# Tracked disaster response robot

## Who needs it and why
Fire brigades, bomb squads and plant emergency teams send it into places that are unsafe for people. It has to get in, look around, pick things up and keep its link where radio fails.

## What it is
A portable tracked robot with flippers, a three-link arm, a gripper, a pan-tilt camera head and a spooler for an optical-fibre link.

## Goals and targets
- **Access:** passes a 600 mm opening with its flippers on
- **Speed:** 8 km/h on level ground
- **Stairs:** climbs 40 degrees with the rated load stowed close in
- **Lifting:** 4.54 kg, straight ahead on level ground, 1.2 m in front of the main tracks
- **Seeing:** camera view from 1.8 m above the ground
- **Fibre:** 200 m, paid out and taken in while driving
- **Mass:** 28.6 kg with arm, spooler and two batteries
- **Run time:** 4 hours of mixed work

## Safety and duty
- A bystander can stop it with one slap of the hand.
- When stopped or out of power, it must not roll away or let the arm fall.
- It drops off kerbs and lands on its flippers; that must not break the drive.
- Rain, dust and mud.

## Must fit
- Two BB-2590 batteries (112 x 62 x 127 mm, 28.8 V), which customers already own, changed without tools
- Accessories on a MIL-STD-1913 rail on the arm

## Business
- 300 a year
- A premium product: performance comes first, but cost is still watched.
- Made by a precision machine shop that assembles in house. Moulds have to pay for themselves at these numbers, and its gear cutting stops at straight-toothed gears.

## Design

**What the targets ask**

Adding up the pieces gives me about 32.8 kg, already over the target. I size the drives on that figure plus the load: 37.3 kg, or 366 N.

A 40 degree stair then asks 366 x sin 40° x 0.077 m / 2 = 9.1 N m at each drive wheel, whose belt runs at a radius of 77 mm. The lift is harder. A load far ahead of a narrow, light robot strains the shoulder and also tries to tip the robot over.

**Tracks and flippers on one axle**

I put the flippers on the front track axle. An axle of their own would add length and a second belt drive. Here one hollow 7075 hub turns the main wheel and the flipper wheel beside it.

Four ribs in each wheel's bore lie in keyways of the hub. At 12 N m they bear 12 / (0.014 x 4 x 1.6 x 24) = 5.6 MPa, which a hard TPU wheel can take.

The flipper shaft fills the axle's centre, so the track motors can't sit there. They are 140 mm long and the nose is 224 mm wide inside, so they can't lie end to end either. I place them behind the axle, one above the other: 42 mm across, on centres 44 mm apart. A chain with 15 and 26 teeth reaches each hub.

Each 150 W motor with its 15:1 head then gives 3.6 N m rated and 12 N m peak. At 33.5 rad/s the belt runs at 2.58 m/s, and rated torque takes 121 W.

One 90 W motor drives both flippers through 15:64 spur gears and a hollow 100:1 strain wave set, 427:1 together. The 20 mm steel cross shaft passes through the set. If the whole loaded robot stood on the flipper tips, it would ask 366 x 0.251 = 92 N m, against a 127 N m peak.

Landings can exceed that, so a friction clutch follows the reducer. Twelve spring stacks press with 640 N each on two linings of 28 mm mean radius. At a friction of 0.3 that slips at 2 x 7,680 x 0.028 x 0.3 = 129 N m.

**An arm that carries its head behind its hand**

With the gripper at the end of the third link, the load would hang 1,870 mm from the shoulder and ask 83 N m by itself. I put the gripper just past elbow 2 and the head at the other end of link 3. The load's lever is then 595 + 610 + 198 = 1,403 mm, or 62 N m, and the head partly balances the load about elbow 2. Stretched upward, the same link lifts the camera.

Links in one plane would block each other. Mine lie side by side, 61 and 83 mm apart, so each elbow turns 340 degrees. The price is a 156 mm sideways offset, which twists link 1 with 7 N m from the load alone.

With the arm's own weight, I estimate 128 N m at the shoulder and 60 at elbow 1. Planetary heads with half a degree of play would let the hand wander 12 mm at full reach. So I use strain wave sets with frameless motors, one design in three sizes:

- **Shoulder:** 1.25 N m x 160 x 0.65 = 130 N m.
- **Elbow 1:** 0.6 x 160 x 0.65 = 62 N m.
- **Elbow 2:** 14 N m; the load asks 8.8. With an empty hand the head's side may ask more: 14 N m carry 14 / (9.81 x 0.665) = 2.1 kg at the tilt axis, so head and link 3 have to be weighed.

Spring-applied brakes hold 211, 99 and 17 N m at the three outputs.

The turret and fingers have worm gears with lead angles under 5 degrees, which hold without a brake. Each finger gets about 5.5 N m, or 70 N at its tip. With a friction of 0.5, two rubber pads then hold 70 N, against the load's 45 N. Wet pads hold less, so the controller closes the fingers at the motor's peak, 8 N m each: 70 x 8 / 5.5 = 102 N. That carries the load down to a friction of 0.5 x 45 / 102 = 0.22; wet grip is to be tested.

**Where batteries and fibre go**

The electronics tub is 40 mm deep inside and a pack is 62 mm thick, so the packs lie in cradles inside the track loops, behind doors with thumb screws. Each cradle has a spare bay.

A spool left at the start would drag fibre round every corner. I carry it on the rear deck, where a driven guide lays the 0.9 mm tether evenly.

**Making 300 a year**

Most housings are milled or turned from 6061. Their pockets have round corners that a cutter can reach, and joint seats and pilots are turned in one chucking so that they run true. Side plates, the wrist and tilt covers and the spooler cheeks are laser-cut flat. The link tubes are sawn from drawn tube, then bonded and pinned with screws.

Six moulds are planned. Two make the TPU belts over aramid cords, two the spoked wheels, one the glass-filled nylon cradles and one the nylon skids. One drive wheel serves four places, so its mould makes 1,200 a year. It parts on the middle plane, with 0.6 degrees of draft each way; the groove round its rim is turned afterwards.

Spur gears are hobbed here. The worm sets need throated wheels, which our machines can't cut, so I buy them. Motors, strain wave sets, bearings, brakes, slip rings, cameras and the fibre rotary joint are bought too.

**Wires through turning joints**

Seven arm motors wired separately to the hull would swamp the turret's 18-way slip ring. Instead, boards in the arm drive them from one supply, a CAN pair and a video pair. Six ways carry 10 A out, 1.67 A each of the 2 A allowed, and seven bring it back. The cables pass through the hollow joint axes.

Two 32 mm stop buttons stand on 90 mm posts, 30 mm above the tracks: one behind the turret, one at the deck's left rear corner. They are wired in series, so either one opens the drive relay and closes all six brakes: tracks, flippers and the three arm joints.

**Building and reaching it again**

Nose, tub, tail and side plates go together first, then the hubs. The flipper reducer is built and greased on the bench and lowered in, and the cross shaft is pushed through from the side. Motors, chains and boards follow, then the nose lid, turret, deck and spooler. Each joint drive goes into its barrel as a finished cartridge. Wheels, belts and packs come last.

For service, joint caps come off with two screws, and the turret can be cranked by hand behind a rubber plug.

**Check against the brief**

- **600 mm opening:** met, 523 mm over the cross shaft.
- **8 km/h:** the gearing gives 9.3 km/h. Rated torque pulls 2 x 3.6 / 0.077 = 94 N, 29% of the robot's weight; the belts' drag is to be measured.
- **40 degree stairs:** the torque is there, 9.1 of 12 N m. The motors bear it only for a short time, perhaps 30 seconds, so this is to be tested. Then the current folds back to 3.6 N m, too little to stay on the stair, so the controller has to close the track brakes first. Whether the robot tips backward has to be worked out from the height of its centre of mass.
- **4.54 kg at 1.2 m:** the grip reaches 1,326 mm ahead of the tracks, but shoulder and elbow 1 have only 2 N m each in hand. With the flippers lowered, their tips touch down at x = 246 mm from the axle, and I estimate the centre of mass at 239. The lift has to be slow and is to be tested. Full stretch is too close to tipping, so the controller keeps the full load within the 1.2 m asked, 126 mm nearer. That moves the centre back by about 128 / 366 x 126 / 1,403 = 0.031 m, to 208 mm. The flippers then bear 366 x 0.208 = 76 N m. Their motor is rated for 30, so its brake has to hold 76 / 427 = 0.18 N m, which its data must confirm.
- **View from 1.8 m:** met. The tilt axis rises to 214 + 595 + 610 + 665 = 2,084 mm.
- **200 m of fibre:** met in length, as the spool holds 220 m, but not at full speed throughout. At 600 rpm a full spool gives 3.0 m/s, but near its core, just over 30 mm in radius, only about 2, so the controller slows the robot down toward the end.
- **28.6 kg:** missed by about 4.2 kg. No cheap change saves 13%, so the buyer must say whether 32.8 kg will do.
- **4 hours:** two packs hold 415 Wh, or 104 W on average. Electronics take about 20 W, and the arm's three brakes 12 W while they are open. Those of tracks and flippers add up to 3 x 0.2 x 28.8 = 17 W. Mixed work may fit; steady driving at rated torque, 242 W at the tracks, won't. To be tested.
- **Stop and hold:** missed at the roll joint. The front button is clear from above while the arm is out. When the arm is folded, links 2 and 3 pass above it, one on each side, and their tubes leave 83 - 20 - 16 = 47 mm, too little for a palm. So the rear button stands outside link 3, whose tube ends 58 + 16 = 74 mm from the middle; the button reaches from 74 to 106 mm. A palm that comes down past the spool motor, which ends at 84 mm, still covers 106 - 84 = 22 mm of it. That slap is to be tested. The brakes of shoulder and elbow 1 exceed their loads; elbow 2's 17 N m wait for the head's weight. The track brakes must each hold 9.1 / 26 = 0.35 N m at the motor on a stair, which is to be tested. Roll, pan and tilt have no brakes, so an off-centre load may turn in the hand. The roll motor needs one: its size, its feed and a wrist with room for it have to be worked out. Tilt needs one too if the head's weight can drive its gears back; that sum is still to be done.
- **Landing on the flippers:** the clutch limits the torque; drops are to be tested. Lining wear of 0.1 mm costs about 7% of the slip torque.
- **Rain, dust and mud:** gaskets, O-rings and lip seals are in place; to be tested. The spool and traverse motors stand in the open and aren't sealed types, so they need sealed ones or covers.
- **Batteries and rail:** met in size, bays and rail follow the given sizes. Folded back, the flippers cover the battery doors, so they have to be swung forward while there is still power. Flat packs would be locked in, so changing them without tools is missed there. The flippers need a release worked by hand: how it lifts the motor's brake and turns the gears through the closed nose has to be worked out.
- **Cost:** not costed, so it isn't shown that the six moulds pay for themselves. Each needs a quote, set against the cheapest other way to make its part.

The controller guards the reach. With the full load stretched out sideways, the centre of mass would move 128 / 366 = 0.35 m, and the tracks reach only 0.203 m, so the robot would fall over. The controller works out the centre from the joint angles, and counts the full load whenever the hand is closed on something. It stops the arm where the centre has moved 0.15 m to the side, at about 0.15 / 0.35 x 1.403 = 0.60 m of reach, and 1.2 m ahead of the tracks. The 1.2 m holds only with the flippers lowered. With them raised, the robot stands on nothing ahead of the front axle, and the centre would lie 208 mm beyond it. So the controller then stops the arm while the centre is still 0.05 m behind the axle, and it won't raise the flippers while the arm is further out.

**Still open**

The model that follows lacks these changes.

- **Holding up release:** roll brake, flipper release, sealed spooler motors, the sums for elbow 2, tilt, flipper brake and tipping on stairs, mould quotes, the belts' drag, and trials of the rear stop button, grip, balance, stairs, track brakes, drops, sealing and run time.
- **Up to the buyer:** mass.

design.py (build123d, millimetres) builds the pieces and their assembly, and ends with product, the parts list, where each made piece names the folder of its shop programs. Its other words: bodies: what moves as one, the first standing still; joins: how the copies of a body hold; joints: a tree, each at 0 in the pose drawn; stops: copies that meet at the end of a range; couples: gears, screws, belts and cables; order: each copy with the way it comes from, and how far; show: about six seconds of the product at work; yearly: how many are made in a year; spec: the ratings, loads, sizes and flows of such a product; drives: what moves each axis; tools: tool points with their payload; harnesses: wires and cables with their ends, holds and runs, cut to length; tolerances: datums, sizes and fits that matter, by piece. Part 1 of 6:

FILE: design.py
"""Tracked disaster response robot with flippers, a three-link arm, a gripper, a pan-tilt head and a fibre spooler."""

import math
from types import SimpleNamespace

from build123d import *


# ---------------------------------------------------------------- sizes: general
FIT = 0.04  # play of a pilot, taken off the shaft
BOND, RETAINED = 0.06, 0.03  # play of a bonded seat, and of a bearing, gear or dowel held by retaining compound
PRESS, SOFT_PRESS = 0.01, 0.7  # interference of a bearing in metal, and in polyurethane
FLAT_FIT = 0.1  # play across the flats of a shaft that slides into a broached bore
DOWEL_HOLE = {d: d + RETAINED for d in (3, 4, 5, 6)}
REAMER_LEAD = 0.3  # a blind hole runs on so far past its dowel
LEAD_IN, SEAL_LEAD_IN, SPIGOT_LEAD_IN = 0.4, 0.5, 1
CLAMP_GAP = 0.2  # a flange that clamps a bearing ring stands this far clear of its mate
GASKET_T, SQUEEZE = 0.5, 0.2  # the screws squeeze a lid's gasket by this share; the lid is drawn on its full thickness
SHIM_T = 0.15  # friction shim
COVER_T = 2
DRAFT = 0.6  # degrees
CLEAR = {2: 2.4, 2.5: 2.9, 3: 3.4, 4: 4.5, 5: 5.5, 6: 6.6}  # ISO 273 clearance holes
CAP_HEAD = {2: 3.8, 2.5: 4.5, 3: 5.5, 4: 7, 5: 8.5, 6: 10}  # ISO 4762
PITCH = {2: 0.4, 2.5: 0.45, 3: 0.5, 4: 0.7, 5: 0.8, 6: 1, 8: 1.25, 12: 1}
KEY_AF = {2: 1.5, 2.5: 2, 3: 2.5, 4: 3, 5: 4, 6: 5}
CORD, GLAND_W, GLAND_DEPTH = 1.5, 2, 1.2  # O-ring cord, its groove's width, and groove floor to bore
# bore, outside, width, inner ring's outside
BEARINGS = {"686": (6, 13, 5, 8.2), "688": (8, 16, 5, 10.6), "6800": (10, 19, 5, 12.9), "71800": (10, 19, 5, 12.9),
            "6803": (17, 26, 5, 19.9), "6804": (20, 32, 7, 23.8), "6806": (30, 42, 7, 35.2), "3806": (30, 42, 10, 34.5), "3808": (40, 52, 10, 44.5)}
SEAT = {size: round(bearing[1] - PRESS, 2) for size, bearing in BEARINGS.items()} | {"6806": 42 + RETAINED, "3806": 42.02}
THRUST = (6, 12, 4.5)  # thrust ball bearing F6-12M
WASHER = (4.3, 9, 0.8)  # ISO 7089 M4
END_PLAY = 0.05
CIRCLIPS = {10: (9.6, 1, 1.8), 17: (16.2, 1, 2.3), 20: (19, 1.2, 2.6), 30: (28.6, 1.5, 3.5)}  # DIN 471: groove, thickness, width

# ---------------------------------------------------------------- sizes: running gear
AXLE_Z, WHEELBASE = 89, 508
TRACK_Y, TRACK_W, TRACK_LUGS, TRACK_CLEATS, CLEAT_H = 165, 76, 62, 42, 9.5
PITCH_R, WHEEL_TEETH = 77, 20  # the belt's cord line on a wheel
BELT_IN, BELT_OUT, LUG_IN, RIB_IN = 1.5, 2.5, 5, 8.5  # faces of the belt, lugs and V-rib, from the cord line
RIB_HALF, RIB_TAPER, FLANGE_HALF, GUIDE_PLAY = 4, 1, 9, 0.5  # the V-rib runs 7 deep between two flanges of each wheel, and the lugs outside them
CHANNEL_HALF = RIB_HALF + GUIDE_PLAY
WHEEL_W, WHEEL_BOSS_W, SPOKE_W, SPOKES = 40, 24, 22, 10
FLIPPER_Y, FLIPPER_W, FLIPPER_LUGS, FLIPPER_CLEATS, FLIPPER_CLEAT_H = 229, 44, 35, 28, 6
FLIPPER_L, FLIPPER_ANGLE, TIP_PITCH_R, TIP_WHEEL_W = 251, 32, 30, 36
ARM_Y, ARM_BOSS_T, ARM_T, ARM_RADII, TIP_WASHER = 245, 7.5, 5, (54, 17), (15, 1.2)  # flipper arm
ARM_SKIN, ARM_SPINE, ARM_BRIDGE_T, ARM_TIP_T = 2, (8.5, 6), 7, 9  # the spine's half widths; thickness past the drive wheel's rim, and at the tip
SHAFT_D, SHAFT_BORE, SHAFT_HALF, SHAFT_AF, PULL_PIN_Y = 20, 12, 261.5, 17, 257
HUB_WASHER = (20.2, 27, 0.5)  # takes a flipper's side load; its thickness is picked for the end play
HUB_D, HUB_AF, HUB_IN_Y, HUB_OUT_Y = 30, 27, 98, ARM_Y - HUB_WASHER[2] - END_PLAY
HUB_KEYS, HUB_KEY_W, HUB_KEY_DEPTH, HUB_KEY_PLAY = 4, 6, 2, 0.1  # keyways for the ribs in the drive wheels' bores; play on each face
HUB_KEY_FLOOR = HUB_D / 2 - HUB_KEY_DEPTH
HUB_BEARING_Y, HUB_SEAL_Y, HOLDER_PCD, HOLDER_SPIGOT = (112, 129), 137, 61, 48
IDLER_PCD, TENSION_X, TENSION_PITCH = 36, -470, 20
BOGIE, BUMPER = (-300, 50), (-240, 68)  # x, z
BOGIE_W, BOGIE_BOSS_W, BOGIE_PILOT, BOGIE_SCREW_Z = 30, 14, 10, 19
CORD_T, CORD_MARGIN, WINDING_NOSE = 0.8, 4, 2  # the belts' layer of cords
SKID = (256, 30, 1.4)  # wear strip under the main belt's top run

# ---------------------------------------------------------------- sizes: hull
BELLY_Z, HULL_Y, PLATE_T = 41, 118, 3
SIDE_Y = HULL_Y + PLATE_T
NOSE_X, NOSE_TOP, NOSE_FLOOR, NOSE_IN_Y, NOSE_CHAMFER, NOSE_DECK = (-128, 58), 125, 44, 112, 22, 135
TUB_X, TUB_TOP, TUB_FLOOR, POST_TOP = (-450, NOSE_X[0] - GASKET_T), 83, 43, 49.5
DECK_Z = TUB_TOP + GASKET_T + COVER_T
BULKHEAD_Y = (-27, 27)
NOSE_END_BOSSES = [(NOSE_X[0] + 5, y) for y in BULKHEAD_Y] + [(NOSE_X[1] - 5, y) for y in (-40, 40)]
NOSE_LID_SCREWS = NOSE_END_BOSSES + [(x, s * (HULL_Y - 3)) for x in (-116, -60, 0, 46) for s in (-1, 1)]
TUB_BOSS_X = (-160, -200, BUMPER[0], BOGIE[0], -335, -370, -420)
DECK_SCREWS = ([(x, s * (HULL_Y - 5)) for x in TUB_BOSS_X for s in (-1, 1)]
               + [(TUB_X[0] + 5, y) for y in (-75, -25, 25, 75)] + [(TUB_X[1] - 5, y) for y in (-98, -52, 0, 52, 98)])
SIDE_SCREWS = [(-108, 54), (-108, 78), (-160, 52), (-370, 52), (-420, 52), (-420, 68)]  # x, z
BULKHEAD_SCREWS = [(y, z) for y in BULKHEAD_Y for z in (53, 74)]
WINDOW_Y, WINDOW_Z, WINDOW_D = 75, 64, 24  # cable ways from nose to tub
DRIVE_CAMERA = (-12, 95)  # y, z
TAIL, TAIL_D, TAIL_HALF, TAIL_PCD, CONDUIT_D = (-564, 66), 40, 92, 30, 16
ANTENNA_Y, ANTENNA_LEAN, ANTENNA_SEAT, ANTENNA_L = 102, 17, 26, 285
STOP_SWITCHES, POWER_SWITCH = [(-160, 12), (-425, 90)], (-422, -88)  # on the deck; the rear stop switch stands outside the folded link 3
STOP_POST_H, STOP_POST_PCD, STOP_SWITCH_H = 90, 30, 32  # the buttons stand 30 above the tracks
RESISTOR_AT, RESISTOR, RESISTOR_EAR_T, RESISTOR_SCREWS = (-162, 0, 53), (25, 38, 12), 2, [(0, -15), (0, 15)]  # SOT-227
MAIN_BOARD_AT, MAIN_BOARD = (-255, 0), (140, 170)
MAIN_BOARD_HOLES = [(x, y) for x in (-65, 65) for y in (-80, 0, 80)]
COMPUTER_AT, COMPUTER, RADIO_AT, RADIO = (-385, -52), (84, 84, 10), (-375, 62), (50, 64, 10)
TUB_TIES = {"right trunk": (-158, -WINDOW_Y), "left trunk": (-158, WINDOW_Y), "turret lead": (-160, 54), "tail": (-360, 12)}
BOARD_T = 1.6
BRIDGE_AT, GAP_PAD = (35, 56), (30, 18, 1.5)  # each track's bridge lies on a gap pad over a pedestal of the tub's floor
GAP_PADS = [(MAIN_BOARD_AT[0] + BRIDGE_AT[0], s * BRIDGE_AT[1]) for s in (-1, 1)]
PACK = (112, 62, 127)  # BB-2590: its socket is in the 112 x 62 face, and it plugs in along its 127
CRADLE_AT, CRADLE, CRADLE_MOUTH, BAY_X, DOOR_T = (-265, 122), (266, 69), 76, 73, 1.5
CRADLE_EARS, DOOR_SCREW_X = [(-105, -54), (105, -54), (-143, -16), (143, -16)], 136
CONTACT_Y, CONTACT_PITCH, CONTACT_DROP, CONTACT_NOSE, PORTS = 57, 18, 10, (18, 6), [(-180, -45), (-180, 45)]

# ---------------------------------------------------------------- sizes: track and flipper drives
CHAIN_PITCH, CHAIN_LINKS, CHAIN_ROLLER, CHAIN_PLATE, CHAIN_CENTRES, CHAIN_Y = 6.35, 48, 3.3, 6, 86.6, 105.5  # ISO 606 04C
TOE_X, TOE_H, CHAIN_SLACK, CHAIN_TAKE_UP = 29, 10, 1, 3  # the motor plate slides on slotted toes
TOE_SCREWS = [x + (CHAIN_SLACK - CHAIN_TAKE_UP) / 2 for x in (-TOE_X, TOE_X)]
HUB_TEETH, MOTOR_TEETH = 26, 15
TRACK_MOTOR_DROP, TRACK_MOTOR_Y, TRACK_MOTOR_L, TRACK_MOTOR_PCD = 22, 90, 140, 35
TRACK_MOTOR_SHAFT = (10, 8)  # diameter, and across its flats
TRACK_MOTOR_X = -math.sqrt(CHAIN_CENTRES ** 2 - TRACK_MOTOR_DROP ** 2)
BRACKET_T, BRACKET_FOOT = 8, NOSE_FLOOR - AXLE_Z
FLIP_Y, FLIP_MOTOR_Y, FLIP_MOTOR_L, FLIP_MOTOR_PCD, ENCODER_Y, ENCODER_PCD = 41.5, 6, 95, 26, -66, 38
FLIP_MODULE, FLIP_PINION, FLIP_GEAR, FLIP_SHIFT, FLIP_TEETH_Z = 1.25, 15, 64, 0.25, (16.5, 24.5)
FLIP_MOTOR_X, FLIP_SHAFT_L = -FLIP_MODULE * (FLIP_PINION + FLIP_GEAR) / 2, 19.5
# The reducer, from the circular spline's seat toward the gear; the cross shaft passes clear through it
INPUT_BEARING_Z, OUTPUT_BEARING_Z, GENERATOR_HUB, REDUCER_COVER_T = 10.7, -32.8, (40, 6), 2.5
REDUCER_BORE, REDUCER_SEAL, CUP_PILOT = 21, (26, 4), 23
CLUTCH_D, CLUTCH_PCD, CLUTCH_NECK, CLUTCH_FLOOR, LINING_T, CLUTCH_T, CLUTCH_PIN_Y = 84, 73, 12.5, 17, 1.5, 3, 92.5
LINING = (48, 64)  # bore and outside
SHOULDER_SCREW = SimpleNamespace(d=6, length=10, m=5, thread=9.5, head=10, head_h=4.5)  # ISO 7379
# DIN 2093 A 12.5: twelve stacks press with 640 N each, so that the clutch slips at 130 N m; 0.1 of wear takes 7 % off that
SPRING_STACK = SimpleNamespace(bore=6.2, d=12.5, t=0.7, discs=7, free=7, fitted=5.5)
REDUCER_PADS, PAD_TOP, TORQUE_ARM_Y, TORQUE_ARM_T = [((NOSE_X[0], -105), (15, 70)), ((14, NOSE_X[1]), (48, 70))], 48, 59, 10
# bracket: x, y of its foot, and from there the x of its floor screws and of its dowels
FEET = {"right": (TRACK_MOTOR_X, -TRACK_MOTOR_Y - BRACKET_T / 2, TOE_SCREWS, ()), "left": (TRACK_MOTOR_X, TRACK_MOTOR_Y + BRACKET_T / 2, TOE_SCREWS, ()),
        "reducer": (0, TORQUE_ARM_Y, (-118, 28), (-109, 19)), "motor": (FLIP_MOTOR_X, FLIP_MOTOR_Y + BRACKET_T / 2, (-6, 20), (2, 28)),
        "encoder": (0, ENCODER_Y + BRACKET_T / 2, (-8, 8), ())}
BACKLASH = 0.08

# ---------------------------------------------------------------- sizes: turret
TURRET_X, SHOULDER_AT = 2, (12, 214)
BASE_D, BASE_BORE, BASE_FLOOR, BASE_H, BASE_EAR_T = 106, 100, 8.5, 30.5, 8
BASE_SCREWS = [(-48, -42), (-48, 42), (18, -61), (18, 61)]
SLEW_Z, SLEW_PLATE_T, POST_PCD, SLEW_PCD = 11.5, 9.5, 31, 76  # above the nose deck
FOOT_SCREWS = [(x, y) for x in (-30, 35) for y in (-17, 17)]
# Bought worm sets with throated wheels. A lead angle under 5 degrees locks them; at rated torque the flanks bear 210 and 290 MPa, of the bronze's 425
WORM_BACKLASH = 0.04
TURRET_WORM = SimpleNamespace(module=1.25, d=15, teeth=72, lead=3.94, half=13, centres=52.7, face=12, rim=11)
GRIP_WORM = SimpleNamespace(module=1, d=12, teeth=28, lead=3.15, half=8, centres=20.1, face=12, rim=10)
WORM_Z, WORM_BOX_Y, WORM_END_Y = 15.5, 40, 85
WORM_BOX_SCREWS = [(x, y) for x in (-11.8, 11.8) for y in (-11.8, 11.8)]
TURRET_MOTOR_L, TURRET_MOTOR_PCD, TURRET_SOCKET, TURRET_GLAND = 70, 20, (9, -62), (-44, 88)
SLIP_D, SLIP_L, TURRET_SLIP_L, SLIP_STUB_D, SLIP_STUB_L = 12.5, 20, 26, 5.05, 6  # capsule slip rings
# A Hall switch and a magnet give each endless axis its zero; tilt and fingers find theirs against their stops
HOME_SWITCH, SHORT_SWITCH_L = (4, 16), 6
TURRET_HOME, TURRET_MAGNET, GEAR_HOME, GEAR_MAGNET = (15.5, 0), (6, 3), (10.75, 0), (2, 2)

# ---------------------------------------------------------------- sizes: arm
LINK_1, LINK_2, LINK_3 = 595, 610, 665
SLOPE_1, SLOPE_2, SLOPE_3 = 21, 13.2, 13.6  # each link rises toward the rear
SEAT_Y, TUBE_DROP = -53, 12  # the reducers' seats of shoulder and elbow 1; tube 1 passes below the shoulder axis
TUBE_1, TUBE_2, TUBE_3 = (45, 2), (40, 1.5), (32, 1.5)  # diameter, wall
NECK, SPIGOT_L, COLLAR_L, COLLAR_T = 10, 30, 22, 2.5
OUTPUT_TUBE_Z, OUTPUT_WEB_Z, OUTPUT_CABLE_Z, OUTPUT_END_Z, SPLIT_Z = -33, -43.5, -47, -60, -3
CAP_PILOT, CAP_MOUTH, CAP_H, CAP_SCREW_Z, CAP_SEAL_Z, BARREL_WALL = 9, 5.4, 7, -3.2, -7.2, 2.5
RUNNING_SEAL_Z, GREASE_PLUG_Z, GREASE_HOLE = -6, -36, 8
WINDING, BRAKE_L, CABLE_TUBE, OUTPUT_MAGNET = 4, 14, (6, 0.25), (12, 4)
JOINT_BOARD_D, JOINT_BOARD_FLAT, JOINT_BOARD_HOLES, JOINT_BOARD_GAP, TIE_POST = 48, 19.5, [(8.5, 8.5), (-8.5, -8.5)], 5, 14


def joint_sizes(**given):
    """A pitch joint along z: the circular spline seats on z = 0, the output is below it and the motor above."""
    j = SimpleNamespace(**given)
    j.boss_t = round(0.084 * j.pd, 1)
    j.bearing_z = -j.cup - 2.5 - j.bearing[2]
    j.link_z = j.bearing_z - 0.1  # the link bears on the hub's shim, clear of the inner ring
    j.nose_z = j.bearing_z - j.m - 0.5
    j.motor_z = j.w + 3
    j.brake_z = j.motor_z + j.stack + 16.5
    j.board_z = j.brake_z + BRAKE_L + JOINT_BOARD_GAP
    j.end_z = j.brake_z + 33
    j.lead_r = j.stator / 2 - 2.3
    return j


# Reducer, motor, brake and output bearing of each pitch joint; cup_dowel is diameter, length and depth in the hub
SHOULDER = joint_sizes(name="Shoulder", barrel=92, size=25, ratio=160, od=85, w=10, pcd=75, n=12, m=4, cup=21.8, pd=63.5, boss=40, bore=20,
                       bpcd=30, bn=8, hub=25, stator=60, air=43, rotor_bore=33, brake=56, bearing=(40, 65, 10), tie=60, flex_screw=16, out_screw=16,
                       stack=25, dowel=polar(9.5, 0), cup_dowels=2, cup_dowel=(5, 10, 4.8), cap_turn=0, drive_turn=0)
ELBOW_1 = joint_sizes(name="Elbow 1", barrel=78, size=20, ratio=160, od=70, w=7.5, pcd=62, n=12, m=3, cup=21.3, pd=50.8, boss=32, bore=16,
                      bpcd=24, bn=8, hub=21, stator=50, air=35, rotor_bore=26, brake=48, bearing=(30, 55, 10), tie=55, flex_screw=12, out_screw=16,
                      stack=20, dowel=polar(8.5, 11.25), cup_dowels=2, cup_dowel=(4, 8, 4.2), tube_z=28, cable_z=39, cap_turn=0, drive_turn=180)
ELBOW_2 = joint_sizes(name="Elbow 2", barrel=68, size=17, ratio=120, od=60, w=6.5, pcd=54, n=12, m=3, cup=21.4, pd=43.2, boss=27, bore=11,
                      bpcd=19, bn=6, hub=19, stator=40, air=25.5, rotor_bore=17, brake=32, bearing=(25, 41, 8), tie=55, flex_screw=12, out_screw=16,
                      stack=14, dowel=polar(9.5, 30), cup_dowels=1, cup_dowel=(4, 8, 4.5), tube_z=50, cable_z=44, cap_turn=35, drive_turn=0)
PITCH_JOINTS = (SHOULDER, ELBOW_1, ELBOW_2)
CAMERA_D, CAMERA_L, TURRET_CAMERA = 19, 24, (60, 60)  # bullet camera; its face and place along the shoulder

# ---------------------------------------------------------------- sizes: wrist and gripper
WRIST_X, WRIST_Y, WRIST_FACE_Z, WRIST_WEB_Z, WRIST_FLOOR_Z = (-118, 36), (-24, 35), -68, -41, -15
WRIST_COVER_SCREWS = [(x, y) for x in (-112, -76, -40, -11, 18) for y in (WRIST_Y[0] + 2.7, WRIST_Y[1] - 2.7)]
WRIST_BOARD_AT = (-72, 8)
ROLL_Z, ROLL_ANGLE, ROLL_D, ROLL_BORE, PALM_U = -45, 20, 66, 62, 108
ROLL_PLATE_SCREWS, ROLL_MOTOR_ANGLE = [(-9, -19), (-9, 19), (14, -15)], 66.4
ROLL_BEARING_U, ROLL_SCREW_U, ROLL_SEAL_U = (80, 94), 43, 105.5
SMALL_D, SMALL_L, SMALL_SHAFT_L, SMALL_FLAT, SMALL_SCREWS, SMALL_WALL = 22, 50, 14, 1.5, [(-8.5, 0), (8.5, 0)], 3  # gearmotor
SPUR_MODULE, SPUR_PINION, SPUR_GEAR, SPUR_FACE, SPUR_HUB_L, SPINDLE_D = 0.8, 15, 35, 8, 6, 17
SPINDLE_FLAT = SPINDLE_D / 2 - 0.5  # from the axis, on roll spindle, tilt shaft and neck
SPUR_CENTRES = SPUR_MODULE * (SPUR_PINION + SPUR_GEAR) / 2
PALM_SCREWS = [(x, y) for x in (-9, 9) for y in (-23, 23)]
CASE_HALF, CASE_TOP, CASE_EAR_T, CASE_PILOT = (39.5, 11.7), 39, 3.5, 16
FRONT_THRUST_Z, REAR_THRUST_Z, WORM_BUSH, FINGER_HUB, FINGER_SEAL_Z = 29, SMALL_WALL + THRUST[2], (6, 8, 4), (22, 6), 3.8
FINGER_PIVOT_Z, FINGER_T, FINGER_DOWELS, FINGER_PAD = 19, 4, [(0, -7), (0, 7)], (34, 78)
FINGER_HALF = GRIP_WORM.face / 2 + FINGER_HUB[1]  # to the plates' inner faces
PAD_T, PAD_SCREWS = 3, [(26, 42), (26, 70)]
BOTTLE_D, BOTTLE_L, BOTTLE_BELOW, BOTTLE_LEAN, GRIP_U = 76, 215, 70, 28, 198
POD_AT, POD, POD_RISE, POD_SCREW_X, POD_CABLE_X, BEZEL_SCREW_Z = (-61, -40), (44, 36, 42), 27, 28, -13, 18
RAIL_CLAMPS, RAIL_FROM, RAIL_L, RAIL_SEAT = (217, 327), 165, 170, 25  # along link 3 from elbow 2
RAIL_W, RAIL_SLOT, RAIL_PITCH = 21.2, 5.23, 10  # MIL-STD-1913
AXIS_BOARD, AXIS_BOARD_HOLES, AXIS_POST = (50, 28), [(-21.5, 0), (21.5, 0)], 5

# ---------------------------------------------------------------- sizes: tilt and head
TILT_Y, TILT_BOX_L, TILT_BOX_R, TILT_BOX_Y, TILT_NOTCH = 65, 128, 19, (-25.5, 41.5), 12
TILT_IDLER_X = SPUR_MODULE * SPUR_GEAR
TILT_MOTOR_X, TILT_WALL_Y, TILT_BEARING_Y, TILT_BOARD_X = TILT_IDLER_X + SPUR_CENTRES, 27, 18, 89
TILT_RECESSES = [((36, 74), (-13, 0)), ((20, 74), (20, 33)), ((82, 121), (-19, 35))]  # in the top: along link 3, and across
TILT_BOSSES = [(59.5, -15.5), (59.5, 15.5)]
TILT_COVER_SCREWS = [(14, -15.5), (14, 15.5), (122.5, -13), (122.5, 13)] + TILT_BOSSES
HEAD_PITCH, HEAD_X, HEAD_HALF, HEAD_Z, HEAD_FLOOR_T = 3, (-86, 38), 47, (42, 126), 3
HEAD_FLOOR_Z = HEAD_Z[0] + HEAD_FLOOR_T
HOOD_ROOF, HOOD_RIB, HOOD_RIB_X, HOOD_RIB_Y = 2, (3, 2.5), (-76, -10), (-30, 0, 30)
HOOD_BOSSES = [(-20, -42), (-20, 42)]
HOOD_SCREWS = [(-77, -38), (-77, 38), (33, -42), (33, 42)] + HOOD_BOSSES
PAN_BEARING_Z, PAN_TOP, PAN_MOTOR_Z = (28, 39), 58, 64
PAN_BRACKET_SCREWS, HEAD_BOARD_AT = [(24, 14), (24, 28)], (-39, 23)
ZOOM_SCREWS, ZOOM_Z = [(-50, -30), (-50, 0), (10, -28)], 70
LENS, LAMP, FACE_Z = (-14, 95), (22, 95), 84  # y, z
BEZEL_SCREWS, GLASS = [(y, z) for y in (-22, 22) for z in (-34.5, 34.5)], (80, 62, 2)
MICROPHONE_AT = (14, 34)

# ---------------------------------------------------------------- sizes: fibre spooler
SPOOL_AT, SPOOL_D, SPOOL_HALF, CHEEK_Y, CHEEK_T, SPOOL_HUB_PCD = (-402, 268), 116, 25, 41, 3, 32
GUIDE_RODS, SPOOLER_BAR_X, SPOOLER_BAR, SPOOLER_BAR_SCREW_Y = [(-476, 294), (-476, 260)], (-428, -350), 12, 25
TRAVERSE_AT, TRAVERSE_L, TRAVERSE, GUIDE_T, GUIDE_W, GUIDE_ROD_D = (-474, 240), 30, 22, 16, 18, 12  # level wind
FIBRE_BEND_R, TRUMPET_Z, TRUMPET_BORE, TRUMPET_SHANK = 30, 226, 8, 12  # level with the winding's underside
BOX_AT, BOX, BOX_WALL, BOX_END_T = (-262, 0), (90, 120, 165), 1.5, 2
BOX_FEET, BOX_SCREW_X, BOX_GLAND = [(x, y) for x in (-28, 28) for y in (-42, 42)], 25, (-42, 122)  # gland: y, height
MODEM, FIBRE_GLAND, FAST_L, ROTARY_JOINT = (44, 64, 24), (-22, 75), 40, (18, 10)
PLUG_TOP, GLAND_L, GLAND_THREAD, CABLE_D, FIBRE_D, TIE_MOUNT = 46, 14, (5, 8), 4.5, 3, (9.5, 3)

SUB = Mode.SUBTRACT
X, Y, Z = Vector(1, 0, 0), Vector(0, 1, 0), Vector(0, 0, 1)
ALONG_X = Plane.YZ  # sketch y, z; extrude along x
ALONG_Y = Plane.ZX  # sketch z, x; extrude along y
SIDE = Plane.XZ  # sketch x, z; extrude along -y


# ================================================================ features
def circle_of(pcd, count, start=0):
    """Points evenly spaced on a bolt circle."""
    return [polar(pcd / 2, start + k * 360 / count) for k in range(count)]


def polar(radius, degrees):
    return radius * math.cos(math.radians(degrees)), radius * math.sin(math.radians(degrees))


def shifted(points, by):
    return [(x + by[0], y + by[1]) for x, y in points]


def corners(size, inset):
    return [(a * (size[0] / 2 - inset), b * (size[1] / 2 - inset)) for a in (-1, 1) for b in (-1, 1)]


def prism(sketch, z0, z1, plane=Plane.XY, mode=Mode.ADD):
    """Extrudes a sketch between two heights over a plane."""
    extrude(plane.offset(z0) * sketch, amount=z1 - z0, dir=plane.z_dir, mode=mode)


def rectangle(xs, ys, radius=0):
    with BuildSketch() as sketch:
        with Locations((sum(xs) / 2, sum(ys) / 2)):
            Rectangle(xs[1] - xs[0], ys[1] - ys[0])
        if radius:
            fillet(sketch.vertices(), radius)
    return sketch.sketch


def outline(points, radius=0):
    with BuildSketch() as sketch:
        with BuildLine():
            Polyline(*points, close=True)
        make_face()
        if radius:
            fillet(sketch.vertices(), radius)
    return sketch.sketch


def both(half):
    return -half, half


def block(xs, ys, zs, radius=0, plane=Plane.XY, mode=Mode.ADD):
    prism(rectangle(xs, ys, radius), *zs, plane, mode)


def boss(d, z0, z1, at=((0, 0),), plane=Plane.XY, mode=Mode.ADD):
    with BuildSketch() as sketch:
        with Locations(*at):
            Circle(d / 2)
    prism(sketch.sketch, z0, z1, plane, mode)


def holes(d, z0, z1, at=((0, 0),), plane=Plane.XY):
    boss(d, z0, z1, at, plane, SUB)


def lead_in(d, z, way, size=LEAD_IN, at=(0, 0), plane=Plane.XY):
    """Chamfers the mouth of a bore that opens at z, upward (1) or downward (-1)."""
    cone = revolve(Plane.XZ * outline([(0, 0), (d / 2 + size, 0), (d / 2, -way * size), (0, -way * size)]), Axis.Z, mode=Mode.PRIVATE)
    add(plane.location * Pos(*at, z) * cone, mode=SUB)


def slots(d, travel, z0, z1, at, plane=Plane.XY):
    with BuildSketch() as sketch:
        with Locations(*at):
            SlotCenterToCenter(travel, d)
    prism(sketch.sketch, z0, z1, plane, SUB)


def hexagon(across_flats):
    with BuildSketch() as sketch:
        RegularPolygon(across_flats / 2, 6, major_radius=False)
    return sketch.sketch


def flatted(d, low, high):
    """A circle cut flat at y = low and y = high."""
    with BuildSketch() as sketch:
        Circle(d / 2)
        add(rectangle(both(d), (low, high)), mode=Mode.INTERSECT)
    return sketch.sketch


def revolved(points, mode=Mode.ADD):
    """Revolves a section of (diameter, z) points about z."""
    revolve(Plane.XZ * outline([(d / 2, z) for d, z in points]), Axis.Z, mode=mode)


def turned(start, outside, inside=(), edge=LEAD_IN):
    """A stepped round piece from z = start. Each step is (diameter, z at which it ends); both ends get a lead-in."""
    def stairs(steps):
        ends = [start] + [z for _, z in steps]
        return [(d / 2, z) for k, (d, _) in enumerate(steps) for z in ends[k:k + 2]]

    end = outside[-1][1]
    with BuildSketch() as section:
        add(outline(stairs(outside) + stairs(inside or [(0, end)])[::-1]))
        if edge:
            chamfer([v for v in section.vertices() if v.X > 0.01 and min(abs(v.Y - start), abs(v.Y - end)) < 1e-6], edge)
    revolve(Plane.XZ * section.sketch, Axis.Z)


def groove(d, z0, z1, reach=12):
    revolved([(d, z0), (d + reach, z0), (d + reach, z1), (d, z1)], SUB)


def seal_groove(bore, z):
    groove(bore - 2 * GLAND_DEPTH, z - GLAND_W / 2, z + GLAND_W / 2)


def circlip_groove(d, z, way=1):
    """DIN 471 groove whose loaded flank is at z."""
    floor, thickness, _ = CIRCLIPS[d]
    groove(floor, z, z + way * (thickness + 0.1))


def bossed_room(xs, ys, bosses, radius, boss_r=5, pads=()):
    """A pocket's outline that leaves screw bosses and pads on its walls."""
    with BuildSketch() as sketch:
        add(rectangle(xs, ys))
        with Locations(*bosses):
            Circle(boss_r, mode=SUB)
        for pad in pads:
            add(rectangle(*pad, 2), mode=SUB)
        fillet([v for v in sketch.vertices() if min(abs(v.X - x) for x in xs) < 1e-4 or min(abs(v.Y - y) for y in ys) < 1e-4], radius)
    return sketch.sketch


def gear_outline(module, teeth, shift=0.0):
    """Involute teeth of 20 degrees, one of them on +x."""
    pitch = module * teeth / 2
    pressure = math.radians(20)
    base, tip, root = pitch * math.cos(pressure), pitch + module * (1 + shift), pitch - module * (1.25 - shift)
    foot = max(base, root)

    def half_angle(radius):
        roll = math.acos(min(base / radius, 1))
        at_pitch = math.pi / 2 / teeth + (2 * shift * module * math.tan(pressure) - BACKLASH) / 2 / pitch
        return math.degrees(at_pitch + math.tan(pressure) - pressure - math.tan(roll) + roll)

    with BuildSketch() as sketch:
        with BuildLine():
            for k in range(teeth):
                mid, step = k * 360 / teeth, 360 / teeth
                for side in (-1, 1):
                    ThreePointArc(*[polar(r, mid + side * half_angle(r)) for r in (foot, (foot + tip) / 2, tip)])
                    if foot > root:
                        Line(polar(root, mid + side * half_angle(foot)), polar(foot, mid + side * half_angle(foot)))
                Line(polar(tip, mid - half_angle(tip)), polar(tip, mid + half_angle(tip)))
                Line(polar(root, mid + half_angle(foot)), polar(root, mid + step - half_angle(foot)))
        make_face()
    return sketch.sketch


def worm_wheel_gap(worm, z):
    """The gap on +x that the worm's thread sweeps as it rolls through the wheel, at z from mid-face."""
    rolling, crest = worm.lead * worm.teeth / math.tau, worm.d / 2 + 1.2 * worm.module
    radii = [r for r in (crest - k * worm.module / 20 for k in range(46)) if r > abs(z)]
    heights = [worm.centres - math.sqrt(r * r - z * z) for r in radii]

    def flank(radius, side):
        angles = []
        for r, height in zip(radii, heights):
            if height <= radius:
                half = worm.lead / 4 + WORM_BACKLASH / 2 - (r - worm.d / 2) * math.tan(math.radians(20))
                roll = math.acos(height / radius) - math.sqrt(radius ** 2 - height ** 2) / rolling
                angles.append((half + side * worm.lead * math.asin(z / r) / math.tau) / rolling + abs(roll))
        return polar(radius, side * math.degrees(max(angles)))

    left, right = ([flank(heights[0] + depth * worm.module, side) for depth in (0, 1.3, 2.6)] for side in (-1, 1))
    with BuildSketch(Plane.XY.offset(z)) as gap:
        with BuildLine():
            ThreePointArc(*left)
            ThreePointArc(*right)
            Line(left[0], right[0])
            Line(left[-1], right[-1])
        make_face()
    return gap.sketch


def worm_wheel_teeth(worm):
    """A throated wheel from z = 0 for a right-handed worm, with a tooth on +x at mid-face."""
    half, rim, throat = worm.face / 2, worm.rim / 2, worm.d / 2 - worm.module
    waist = worm.centres - throat
    tip, hub = waist + worm.module / 2, waist - 2.5 * worm.module
    horn = math.sqrt(throat ** 2 - (worm.centres - tip) ** 2)
    with BuildPart(mode=Mode.PRIVATE) as wheel:
        with BuildSketch(Plane.XZ):
            with BuildLine():
                Polyline((tip, horn), (tip, rim), (hub, rim), (hub - 0.5, half), (0, half), (0, -half), (hub - 0.5, -half), (hub, -rim), (tip, -rim), (tip, -horn))
                ThreePointArc((tip, -horn), (waist, 0), (tip, horn))
            make_face()
        revolve(axis=Axis.Z)
        gap = loft([worm_wheel_gap(worm, k * (rim + 0.1) / 2) for k in range(-2, 3)], mode=Mode.PRIVATE)
        with PolarLocations(0, worm.teeth, 180 / worm.teeth):
            add(gap, mode=SUB)
    add(Pos(0, 0, half) * wheel.part)


def worm_groove(worm):
    """Floor radius and floor width of a worm's 40 degree groove."""
    depth = 1.25 * worm.module
    return worm.d / 2 - depth, round(worm.lead / 2 - 2 * depth * math.tan(math.radians(20)) + 0.05, 1)


def worm_thread(worm):
    """Cuts a right-handed single-start groove that passes +x at z = 0."""
    floor, width = worm_groove(worm)
    rise = 2.25 * worm.module + 0.2
    mouth = width / 2 + rise * math.tan(math.radians(20))
    section = Plane.XZ * outline([(floor, -width / 2), (floor + rise, -mouth), (floor + rise, mouth), (floor, width / 2)])
    one_turn = Solid.sweep(section.face(), Wire([Edge.make_helix(worm.lead, worm.lead, worm.d / 2)]), is_frenet=True)
    turns = math.ceil(worm.half / worm.lead + 0.5)
    for k in range(-turns, turns):
        add(Pos(0, 0, k * worm.lead) * one_turn, mode=SUB)


# ================================================================ standard parts
def make_cap_screw(d, length):
    with BuildPart() as screw:
        revolved([(0, -length), (0.76 * d, -length), (d, 0.12 * d - length), (d, 0), (CAP_HEAD[d], 0), (CAP_HEAD[d], d), (0, d)])
        prism(hexagon(KEY_AF[d]), 0.45 * d, d, mode=SUB)
    return screw.part


def make_button_screw(d, length):
    with BuildPart() as screw:
        revolved([(0, -length), (0.76 * d, -length), (d, 0.12 * d - length), (d, 0), (1.9 * d, 0), (1.72 * d, 0.22 * d), (0.9 * d, 0.55 * d), (0, 0.55 * d)])
        prism(hexagon(0.62 * d), 0.2 * d, d, mode=SUB)
    return screw.part


def make_set_screw(d, length):
    with BuildPart() as screw:
        revolved([(0, -length), (0.66 * d, -length), (d, 0.17 * d - length), (d, 0), (0, 0)])
        prism(hexagon(d / 2), -0.4 * length, 0, mode=SUB)
    return screw.part


def make_shoulder_screw():
    s = SHOULDER_SCREW
    with BuildPart() as screw:
        turned(-s.thread, [(s.m, 0), (s.d - RETAINED, s.length), (s.head, s.length + s.head_h)], edge=0.6)
        prism(hexagon(3), s.length + 2, s.length + s.head_h, mode=SUB)
    return screw.part


def make_spring_stack():
    """Disc springs in series, drawn 0.2 into the plate that they press."""
    s = SPRING_STACK
    pitch = (s.fitted + 0.2) / s.discs
    with BuildPart() as stack:  # in one piece
        turned(-0.2, [(s.d, s.fitted)], [(s.bore, s.fitted)], 0)
        for k in range(s.discs + 1):
            z, (mouth, root) = s.fitted - k * pitch, (s.bore, s.d - 1) if k % 2 else (s.d, s.bore + 1)
            revolved([(mouth, z - pitch + s.t), (mouth, z + pitch - s.t), (root, z)], SUB)
    return stack.part


def make_thumb_screw():
    with BuildPart() as screw:
        turned(-8, [(4, 0), (16, 3.5)])
    return screw.part


def make_dowel(d, length):
    with BuildPart() as dowel:
        turned(0, [(d + PRESS / 2, length)], edge=0.3)
    return dowel.part


def make_sleeve(bore, outside, length):
    with BuildPart() as sleeve:
        turned(0, [(outside, length)], [(bore, length)], 0)
    return sleeve.part


def make_slug(d, length):
    with BuildPart() as slug:
        boss(d, 0, length)
    return slug.part


def make_insert():
    with BuildPart() as insert:
        turned(-6, [(5, 0)], [(4, 0)], 0)
    return insert.part


def make_clinch_nut():
    with BuildPart() as nut:
        turned(-0.9, [(5.4, 0), (7.9, 2), (5.4, 11.2)], [(4, 7.5), (0, 11.2)], 0)
    return nut.part


def make_inner_ring(size):
    bore, _, width, shoulder = BEARINGS[size]
    return make_sleeve(bore, shoulder, width)


def make_outer_ring(size):
    _, outside, width, shoulder = BEARINGS[size]
    land = (outside + shoulder) / 2
    with BuildPart() as ring:  # in one with its balls and seals
        turned(0, [(outside, width)], [(land, 0.3), (shoulder + 0.1, width - 0.3), (land, width)], 0)
    return ring.part


def make_thrust_ring():
    bore, outside, _ = THRUST
    return make_sleeve(bore, outside - 0.2, 1.2)


def make_thrust_seat():
    bore, outside, height = THRUST
    with BuildPart() as seat:  # in one with its balls and cage
        turned(1.2, [(outside - 1, height - 1.2), (outside, height)], [(bore + 0.2, height)], 0)
    return seat.part


def make_ribbed_plug(bore, head=0):
    with BuildPart() as plug:
        turned(-7, [(bore - 0.5, 0)] + [(head, 2)] * bool(head))
        for z in (-6, -4, -2):
            boss(bore + 0.5, z, z + 1)
    return plug.part


def make_circlip(d):
    floor, thickness, width = CIRCLIPS[d]
    with BuildPart() as clip:
        boss(floor + 1.6 * width, 0, thickness, [(0, 0.2 * width)])
        holes(floor, 0, thickness)
        block(both(0.08 * d), (-d, 0), (0, thickness), mode=SUB)
    return clip.part


def make_o_ring(bore, cord):
    with BuildPart() as ring:
        Torus((bore + cord) / 2, cord / 2)
    return ring.part


def make_lock_nut():
    with BuildPart() as nut:  # ISO 10511 M4
        prism(hexagon(7), 0, 3.2)
        revolved([(0, 3.2), (6.6, 3.2), (5.6, 5), (0, 5)])
        holes(4, 0, 5)
    return nut.part


def make_panel_nut(d):
    with BuildPart() as nut:
        prism(hexagon(d + 3), 0, 2.5)
        holes(d, 0, 2.5)
    return nut.part


def make_gland(cable_d, thread):
    with BuildPart() as gland:
        turned(-thread, [(8, 0), (10, GLAND_L)])
        prism(hexagon(11), 0, 3)
        prism(hexagon(11), 6, 12)
        holes(cable_d + 0.1, -thread, GLAND_L)
    return gland.part


def make_tie_mount():
    """The bundle lies along x."""
    side, height = TIE_MOUNT
    with BuildPart() as mount:
        block(both(side / 2), both(side / 2), (0, 0.8), 1)
        block(both(3), both(1.5), (0.8, height))
        block(both(1.6), both(1.5), (0.8, 2), mode=SUB)
    return mount.part


# ================================================================ hull
def nose_room():
    return bossed_room((NOSE_X[0] + 3, NOSE_X[1] - 3), both(NOSE_IN_Y), NOSE_END_BOSSES, 10.5)


def tub_room():
    return bossed_room((TUB_X[0] + 3, TUB_X[1] - 3), both(HULL_Y - 2.5), DECK_SCREWS, 6.5)


def floor_screws(bracket):
    x, y, screws, _ = FEET[bracket]
    return [(x + offset, y) for offset in screws]


def floor_dowels(bracket):
    x, y, _, dowels = FEET[bracket]
    return [(x + offset, y) for offset in dowels]


def floor_thread(bracket):
    return 5 if bracket == "reducer" else 4


def side_holes(x0, x1):
    """Where side plates, cradles and bumpers are screwed to the hull between two x."""
    return [(x, z) for x, z in SIDE_SCREWS + shifted(CRADLE_EARS, CRADLE_AT) + [BUMPER] if x0 < x < x1]


WINDOWS = [(-WINDOW_Y, WINDOW_Z), (WINDOW_Y, WINDOW_Z)]
HOLDER_SCREWS = circle_of(HOLDER_PCD, 6)
IDLER_SCREWS = circle_of(IDLER_PCD, 4, 45)
TAIL_SCREWS = circle_of(TAIL_PCD, 3, 60)
TENSION_SCREWS = [(0, -TENSION_PITCH / 2), (0, TENSION_PITCH / 2)]
STOP_POST_SCREWS = circle_of(STOP_POST_PCD, 4, 45)
CONTACT_X = CRADLE_AT[0] - BAY_X
CONTACT_SCREWS = [(-CONTACT_PITCH / 2, 0), (CONTACT_PITCH / 2, 0)]
SPOOLER_FEET = [(x, s * SPOOLER_BAR_SCREW_Y) for x in SPOOLER_BAR_X for s in (-1, 1)]
TUB_POSTS = shifted(MAIN_BOARD_HOLES, MAIN_BOARD_AT) + shifted(corners(COMPUTER, 4), COMPUTER_AT) + shifted(corners(RADIO, 4), RADIO_AT)


def make_nose_housing():
    rear, front = NOSE_X
    with BuildPart() as nose:
        block(NOSE_X, both(HULL_Y), (BELLY_Z, NOSE_TOP))
        chamfer(nose.edges().filter_by(Axis.Y).group_by(Axis.Z)[0].sort_by(Axis.X)[-1], NOSE_CHAMFER)
        prism(nose_room(), 65, NOSE_TOP, mode=SUB)
        for reach, floor, pads in ((45, 55, ()), (34, PAD_TOP, ()), (34, NOSE_FLOOR, REDUCER_PADS)):  # the floor steps up behind the chamfer
            prism(bossed_room((rear + 3, reach), both(NOSE_IN_Y), NOSE_END_BOSSES[:2], 10.5, pads=pads), floor, 65, mode=SUB)
        holes(3, NOSE_TOP - 9, NOSE_TOP, NOSE_LID_SCREWS)
        for bracket in FEET:
            holes(CLEAR[floor_thread(bracket)], BELLY_Z, PAD_TOP, floor_screws(bracket))
        holes(DOWEL_HOLE[4], BELLY_Z, PAD_TOP, [p for bracket in FEET for p in floor_dowels(bracket)])
        for s in (-1, 1):
            holes(HOLDER_SPIGOT, s * NOSE_IN_Y, s * HULL_Y, [(0, AXLE_Z)], SIDE)
            lead_in(HOLDER_SPIGOT, s * HULL_Y, s, SEAL_LEAD_IN, (0, AXLE_Z), SIDE)
            holes(4, s * (HULL_Y - 9), s * HULL_Y, shifted(HOLDER_SCREWS, (0, AXLE_Z)) + side_holes(*NOSE_X), SIDE)
        holes(WINDOW_D, rear, rear + 3, WINDOWS, ALONG_X)
        holes(4, rear, rear + 11, BULKHEAD_SCREWS, ALONG_X)
        holes(CAMERA_D, front - 3, front, [DRIVE_CAMERA], ALONG_X)
    return nose.part


def make_nose_gasket():
    with BuildPart() as gasket:
        block(NOSE_X, both(HULL_Y), (0, GASKET_T), 2)
        prism(nose_room(), 0, GASKET_T, mode=SUB)
        holes(CLEAR[3], 0, GASKET_T, NOSE_LID_SCREWS)
    return gasket.part


def make_nose_lid():
    under = NOSE_TOP + GASKET_T
    with BuildPart() as lid:
        block(NOSE_X, both(HULL_Y), (under, NOSE_DECK), 2)
        # pockets over motors, gear, reducer and clutch; the ribs between them carry the arm
        side = NOSE_IN_Y - 0.5
        for xs, ys in (((-117, -55), both(side)), ((-35, 47), (15, 55)), ((-35, 47), (67, side)), ((-35, 47), (-55, -15)), ((-50, 47), (-side, -67))):
            block(xs, ys, (under, NOSE_DECK - 2.5), 6.5, mode=SUB)
        block((-70, -20), (CHAIN_Y - 7, side), (under, under + 4), mode=SUB)  # over the left chain's top run
        holes(CLEAR[3], under, NOSE_DECK, NOSE_LID_SCREWS)
        holes(6.2, NOSE_DECK - 3.5, NOSE_DECK, NOSE_END_BOSSES)
        holes(6, under, NOSE_DECK, shifted(BASE_SCREWS, (TURRET_X, 0)))
        slots(22, 8, under, NOSE_DECK, [(TURRET_X + 4, 0)])
        holes(8, under, NOSE_DECK, [TURRET_GLAND])
    return lid.part


def make_electronics_tub():
    (rear, front), (resistor, _, seat) = TUB_X, RESISTOR_AT
    with BuildPart() as tub:
        block(TUB_X, both(HULL_Y), (BELLY_Z, TUB_TOP))
        prism(tub_room(), TUB_FLOOR, TUB_TOP, mode=SUB)
        boss(7, TUB_FLOOR, POST_TOP, TUB_POSTS)
        block((resistor - 11, resistor + 11), both(20), (TUB_FLOOR, seat), 3)  # leads the brake resistor's heat into the hull
        for at in GAP_PADS:
            prism(Pos(*at) * rectangle(both(GAP_PAD[0] / 2), both(GAP_PAD[1] / 2), 2), TUB_FLOOR, POST_TOP - GAP_PAD[2])
        holes(4, seat - 9.5, seat, shifted(RESISTOR_SCREWS, RESISTOR_AT))
        holes(3, POST_TOP - 6, POST_TOP, TUB_POSTS)
        holes(3, TUB_TOP - 9, TUB_TOP, DECK_SCREWS)
        for s in (-1, 1):
            holes(4, s * (HULL_Y - 8.2), s * HULL_Y, [p for p in side_holes(*TUB_X) if p[1] < TUB_TOP], SIDE)
            holes(5, s * (HULL_Y - 11), s * HULL_Y, [BOGIE], SIDE)
        holes(WINDOW_D, front - 3, front, WINDOWS, ALONG_X)
        holes(CLEAR[4], front - 3, front, BULKHEAD_SCREWS, ALONG_X)
        holes(CONDUIT_D + 0.1, rear, rear + 3, [(0, TAIL[1])], ALONG_X)
    return tub.part


def make_bulkhead_gasket():
    with BuildPart() as gasket:
        block(both(HULL_Y), (BELLY_Z, TUB_TOP), (0, GASKET_T), 2)
        holes(WINDOW_D, 0, GASKET_T, WINDOWS)
        holes(CLEAR[4], 0, GASKET_T, BULKHEAD_SCREWS)
    return gasket.part


def make_deck_gasket():
    with BuildPart() as gasket:
        block(TUB_X, both(HULL_Y), (0, GASKET_T), 2)
        block((TUB_X[0] + 10, TUB_X[1] - 10), both(HULL_Y - 10), (0, GASKET_T), 6, mode=SUB)
        holes(CLEAR[3], 0, GASKET_T, DECK_SCREWS)
    return gasket.part

def make_deck_lid():
    with BuildPart() as lid:
        block(TUB_X, both(HULL_Y), (0, COVER_T), 2)
        holes(CLEAR[3], 0, COVER_T, DECK_SCREWS)
        holes(5.4, 0, COVER_T, SPOOLER_FEET + shifted(BOX_FEET, BOX_AT))  # for blind M4 clinch nuts
        holes(12.2, 0, COVER_T, PORTS + STOP_SWITCHES + [POWER_SWITCH])
        holes(CLEAR[3], 0, COVER_T, [p for at in STOP_SWITCHES for p in shifted(STOP_POST_SCREWS, at)])
        for y in both(CONTACT_Y):
            holes(10.5, 0, COVER_T, [(CONTACT_X, y)])
            holes(CLEAR[3], 0, COVER_T, shifted(CONTACT_SCREWS, (CONTACT_X, y)))
    return lid.part


def make_side_plate():
    notch = [CRADLE_AT[0] + s * (CRADLE[0] / 2 + 1) for s in (-1, 1)]
    sill = CRADLE_AT[1] - CRADLE[1] / 2 - 1
    with BuildPart() as plate:
        prism(outline([(NOSE_X[1] - NOSE_CHAMFER, BELLY_Z), (NOSE_X[1], BELLY_Z + NOSE_CHAMFER), (NOSE_X[1], NOSE_TOP), (notch[1], NOSE_TOP),
                       (notch[1], sill), (notch[0], sill), (notch[0], NOSE_TOP), (-535, NOSE_TOP), (-588, 82), (-588, 54), (-575, BELLY_Z)], 2), 0, PLATE_T)
        holes(HOLDER_SPIGOT + 2, 0, PLATE_T, [(0, AXLE_Z)])
        holes(BOGIE_PILOT, 0, PLATE_T, [BOGIE])
        holes(CLEAR[4], 0, PLATE_T, shifted(HOLDER_SCREWS, (0, AXLE_Z)) + shifted(TENSION_SCREWS, (TENSION_X, AXLE_Z))
              + shifted(circle_of(TAIL_PCD, 3, 150 + ANTENNA_LEAN), TAIL) + side_holes(TUB_X[0], 0))
        slots(CLEAR[5], 8, 0, PLATE_T, shifted(IDLER_SCREWS, (-WHEELBASE, AXLE_Z)))
        for xs, zs in (((-96, -44), (54, 112)), ((-226, -174), (52, 78)), ((-356, -320), (52, 78))):  # lightening windows
            block(xs, zs, (0, PLATE_T), 8, mode=SUB)
    return plate.part


def make_tail_mount():
    """Plugs one end of the tail tube; x points along the antenna."""
    length = HULL_Y - TAIL_HALF
    with BuildPart() as mount:
        boss(44, 0, length)
        block((0, ANTENNA_SEAT), both(22), (0, length), 4)
        boss(TAIL_D - 3 - BOND, -10, 0)
        holes(30, -10, length - 11.5)
        holes(4, length - 9.5, length, TAIL_SCREWS)
        holes(8, 0, ANTENNA_SEAT, [(0, ANTENNA_Y - TAIL_HALF)], ALONG_X)
    return mount.part


def make_tail_tube():
    with BuildPart() as tube:
        turned(-TAIL_HALF, [(TAIL_D, TAIL_HALF)], [(TAIL_D - 3, TAIL_HALF)], 0)
        holes(CONDUIT_D + 0.25, 0, TAIL_D, plane=ALONG_X)
    return tube.part


CONDUIT_X = (TAIL[0] + 16, TUB_X[0] + 3)


def make_tail_conduit():
    return make_sleeve(CONDUIT_D - 3, CONDUIT_D, CONDUIT_X[1] - CONDUIT_X[0])


def make_antenna():
    with BuildPart() as antenna:
        turned(-9, [(8, 0), (15, 10), (12, 50), (8, 62), (5, ANTENNA_L - 8), (6.5, ANTENNA_L)])
        for z in range(13, 48, 5):  # coils of the spring base
            groove(10, z, z + 1.5)
    return antenna.part


def make_navigation_module():
    with BuildPart() as module:
        prism(flatted(TAIL_D - 3 - BOND, 6, TAIL_D), 0, 45)
    return module.part


def make_module(size):
    """A cased module with a lug at each corner."""
    with BuildPart() as module:
        block(both(size[0] / 2), both(size[1] / 2), (0, size[2]), 2)
        for x, y in corners(size, 0):
            block((x - 9, x + 9), (y - 9, y + 9), (BOARD_T, size[2]), 3, mode=SUB)
        holes(CLEAR[3], 0, BOARD_T, corners(size, 4))
    return module.part


def make_main_board():
    with BuildPart() as board:
        block(both(MAIN_BOARD[0] / 2), both(MAIN_BOARD[1] / 2), (0, BOARD_T))
        holes(3.2, 0, BOARD_T, MAIN_BOARD_HOLES)
    return board.part


def make_stop_post():
    with BuildPart() as post:
        turned(0, [(38, 6), (20, STOP_POST_H)], [(16, STOP_POST_H - 8), (0, STOP_POST_H)])
        holes(12, 0, STOP_POST_H)
        holes(3, 0, 6, STOP_POST_SCREWS)
    return post.part


def make_stop_switch():
    with BuildPart() as switch:
        turned(-12, [(12, 0), (20, STOP_SWITCH_H - 14), (14, STOP_SWITCH_H - 8), (32, STOP_SWITCH_H)], edge=1)
    return switch.part


def make_power_switch():
    with BuildPart() as switch:
        turned(-12, [(12, 0), (17, 3), (10, 5)])
    return switch.part


def make_gap_pad():
    """Drawn as the board squeezes it."""
    with BuildPart() as pad:
        block(both(GAP_PAD[0] / 2), both(GAP_PAD[1] / 2), (0, GAP_PAD[2]), 2)
    return pad.part


def make_brake_resistor():
    with BuildPart() as resistor:
        block(both(RESISTOR[0] / 2), both(RESISTOR[1] / 2), (0, RESISTOR_EAR_T), 3)
        block(both(RESISTOR[0] / 2), both(10.5), (RESISTOR_EAR_T, RESISTOR[2]))
        holes(4.2, 0, RESISTOR_EAR_T, RESISTOR_SCREWS)
    return resistor.part


def make_payload_port():
    with BuildPart() as port:  # M12 socket, IEC 61076-2-101
        turned(-7, [(12, 0), (14, 13)], [(0, 4), (12, 13)], 0.3)
        prism(hexagon(17), 0, 3.5)
    return port.part


def make_payload_plug():
    with BuildPart() as plug:  # M12 plug, IEC 61076-2-101
        turned(4, [(12, 13), (15, 24), (13.5, 38), (8, PLUG_TOP)])
    return plug.part


def make_camera():
    with BuildPart() as camera:
        turned(-CAMERA_L, [(CAMERA_D - BOND, 0), (CAMERA_D + 3, 2)], [(0, 0.5), (13, 2)])
    return camera.part


# ================================================================ battery bays
CRADLE_BACK = CRADLE_MOUTH - PACK[2]
CRADLE_EAR_T = 3
BAY_ROUND, CRADLE_ROUND = 1.3, 3.3  # where the walls meet the back, inside and outside


def cradle_outline():
    with BuildSketch() as sketch:
        RectangleRounded(*CRADLE, 4)
        SlotCenterToCenter(2 * DOOR_SCREW_X, 10)
    return sketch.sketch


def cradle_bays():
    with BuildPart() as bays:
        with BuildSketch(Plane.XY.offset(CRADLE_BACK)):
            with Locations((-BAY_X, 0), (BAY_X, 0)):
                RectangleRounded(PACK[0] + 0.3, PACK[1] + 0.3, 2)
            RectangleRounded(2 * BAY_X - PACK[0] - 9, PACK[1] + 0.3, 2)  # cores out the web between the bays
        extrude(amount=PACK[2], taper=-DRAFT)
        fillet(bays.edges().group_by(Axis.Z)[0], BAY_ROUND)
    return bays.part


def cradle_boss_cores():
    with BuildPart() as cores:
        with Locations((-DOOR_SCREW_X, 0, 0), (DOOR_SCREW_X, 0, 0)):
            Cone(2.9, 2.3, CRADLE_MOUTH - 10, align=(Align.CENTER, Align.CENTER, Align.MIN))
    return cores.part


def make_battery_cradle():
    with BuildPart() as cradle:
        extrude(cradle_outline(), amount=CRADLE_MOUTH, taper=DRAFT)
        extrude(rectangle(both(CRADLE[0] / 2), both(CRADLE[1] / 2), 4), amount=CRADLE_BACK - 2.5, taper=DRAFT)
        fillet(cradle.edges().group_by(Axis.Z)[0], CRADLE_ROUND)
        for x, y in CRADLE_EARS[:2]:
            block((x - 8, x + 8), (y - 7, -CRADLE[1] / 2 + 4), (0, CRADLE_EAR_T), 3)
        block(both(CRADLE_EARS[3][0] + 6), (CRADLE_EARS[3][1] - 7, CRADLE_EARS[3][1] + 7), (0, CRADLE_EAR_T), 3)
        add(cradle_bays(), mode=SUB)
        for x in both(BAY_X):  # windows for the contacts
            block((x - 11, x + 11), (-21, 1), (CRADLE_BACK - 2.5, CRADLE_BACK), 2, mode=SUB)
        holes(CLEAR[4], 0, CRADLE_EAR_T, CRADLE_EARS)
        holes(5, CRADLE_MOUTH - 8, CRADLE_MOUTH, [(-DOOR_SCREW_X, 0), (DOOR_SCREW_X, 0)])
        add(cradle_boss_cores(), mode=SUB)
    return cradle.part


def make_track_skid():
    with BuildPart() as skid:
        extrude(rectangle(both(SKID[0] / 2), both(SKID[1] / 2), 5), amount=SKID[2], taper=45)
    return skid.part


def make_battery_door():
    with BuildPart() as door:
        block(both(DOOR_SCREW_X + 6), both(CRADLE[1] / 2 - 1), (0, DOOR_T), 10)
        block((-BAY_X - 48, -BAY_X + 48), both(25), (0, DOOR_T), 5, mode=SUB)
        holes(CLEAR[4], 0, DOOR_T, [(-DOOR_SCREW_X, 0), (DOOR_SCREW_X, 0)])
    return door.part


def make_battery_pack():
    with BuildPart() as pack:
        block(both(PACK[0] / 2), both(PACK[1] / 2), (0, PACK[2]), 3)
        fillet(pack.edges().group_by(Axis.Z)[0], 1.5)
        holes(CONTACT_NOSE[0] + 0.6, 0, CONTACT_NOSE[1], [(0, -CONTACT_DROP)])  # its socket
    return pack.part


def make_battery_contact():
    """Stands on the deck; its nose points along +y to the pack's socket."""
    middle = CRADLE_AT[1] - CONTACT_DROP - DECK_Z
    with BuildPart() as contact:
        block(both(13), both(8), (0, middle + 12), 2)
        boss(CONTACT_NOSE[0], 0, SIDE_Y + CRADLE_BACK + CONTACT_NOSE[1] - CONTACT_Y, [(middle, 0)], ALONG_Y)
        boss(10, -COVER_T, 0)
        holes(3, 0, 8, CONTACT_SCREWS)
    return contact.part


# ================================================================ belts and wheels
def belt_shape(r1, r2, centres):
    """The area inside a belt round a wheel at the origin and one on +x."""
    lean = math.degrees(math.asin((r1 - r2) / centres))
    a, b = polar(r1, 90 - lean), shifted([polar(r2, 90 - lean)], (centres, 0))[0]
    with BuildSketch() as sketch:
        with BuildLine():
            ThreePointArc(a, (-r1, 0), (a[0], -a[1]))
            Line((a[0], -a[1]), (b[0], -b[1]))
            ThreePointArc((b[0], -b[1]), (centres + r2, 0), b)
            Line(b, a)
        make_face()
    return sketch.sketch


def belt_stations(r1, r2, centres, count, start):
    """Evenly spaced places along a belt, x pointing outward; start is the first one's distance past -x."""
    lean = math.asin((r1 - r2) / centres)
    wrap, run = r1 * (math.pi / 2 + lean), centres * math.cos(lean)
    length = 2 * (wrap + run + r2 * (math.pi / 2 - lean))
    places = []
    for k in range(count):
        s = (start + k * length / count) % length
        side, s = (-1, s) if s < length / 2 else (1, length - s)
        along = min(max(s - wrap, 0), run) / run
        normal = math.degrees(math.pi - min(s, wrap) / r1 - max(s - wrap - run, 0) / r2)
        x, y = polar(r1 + (r2 - r1) * along, normal)
        places.append(Location((x + centres * along, side * y), side * normal))
    return places
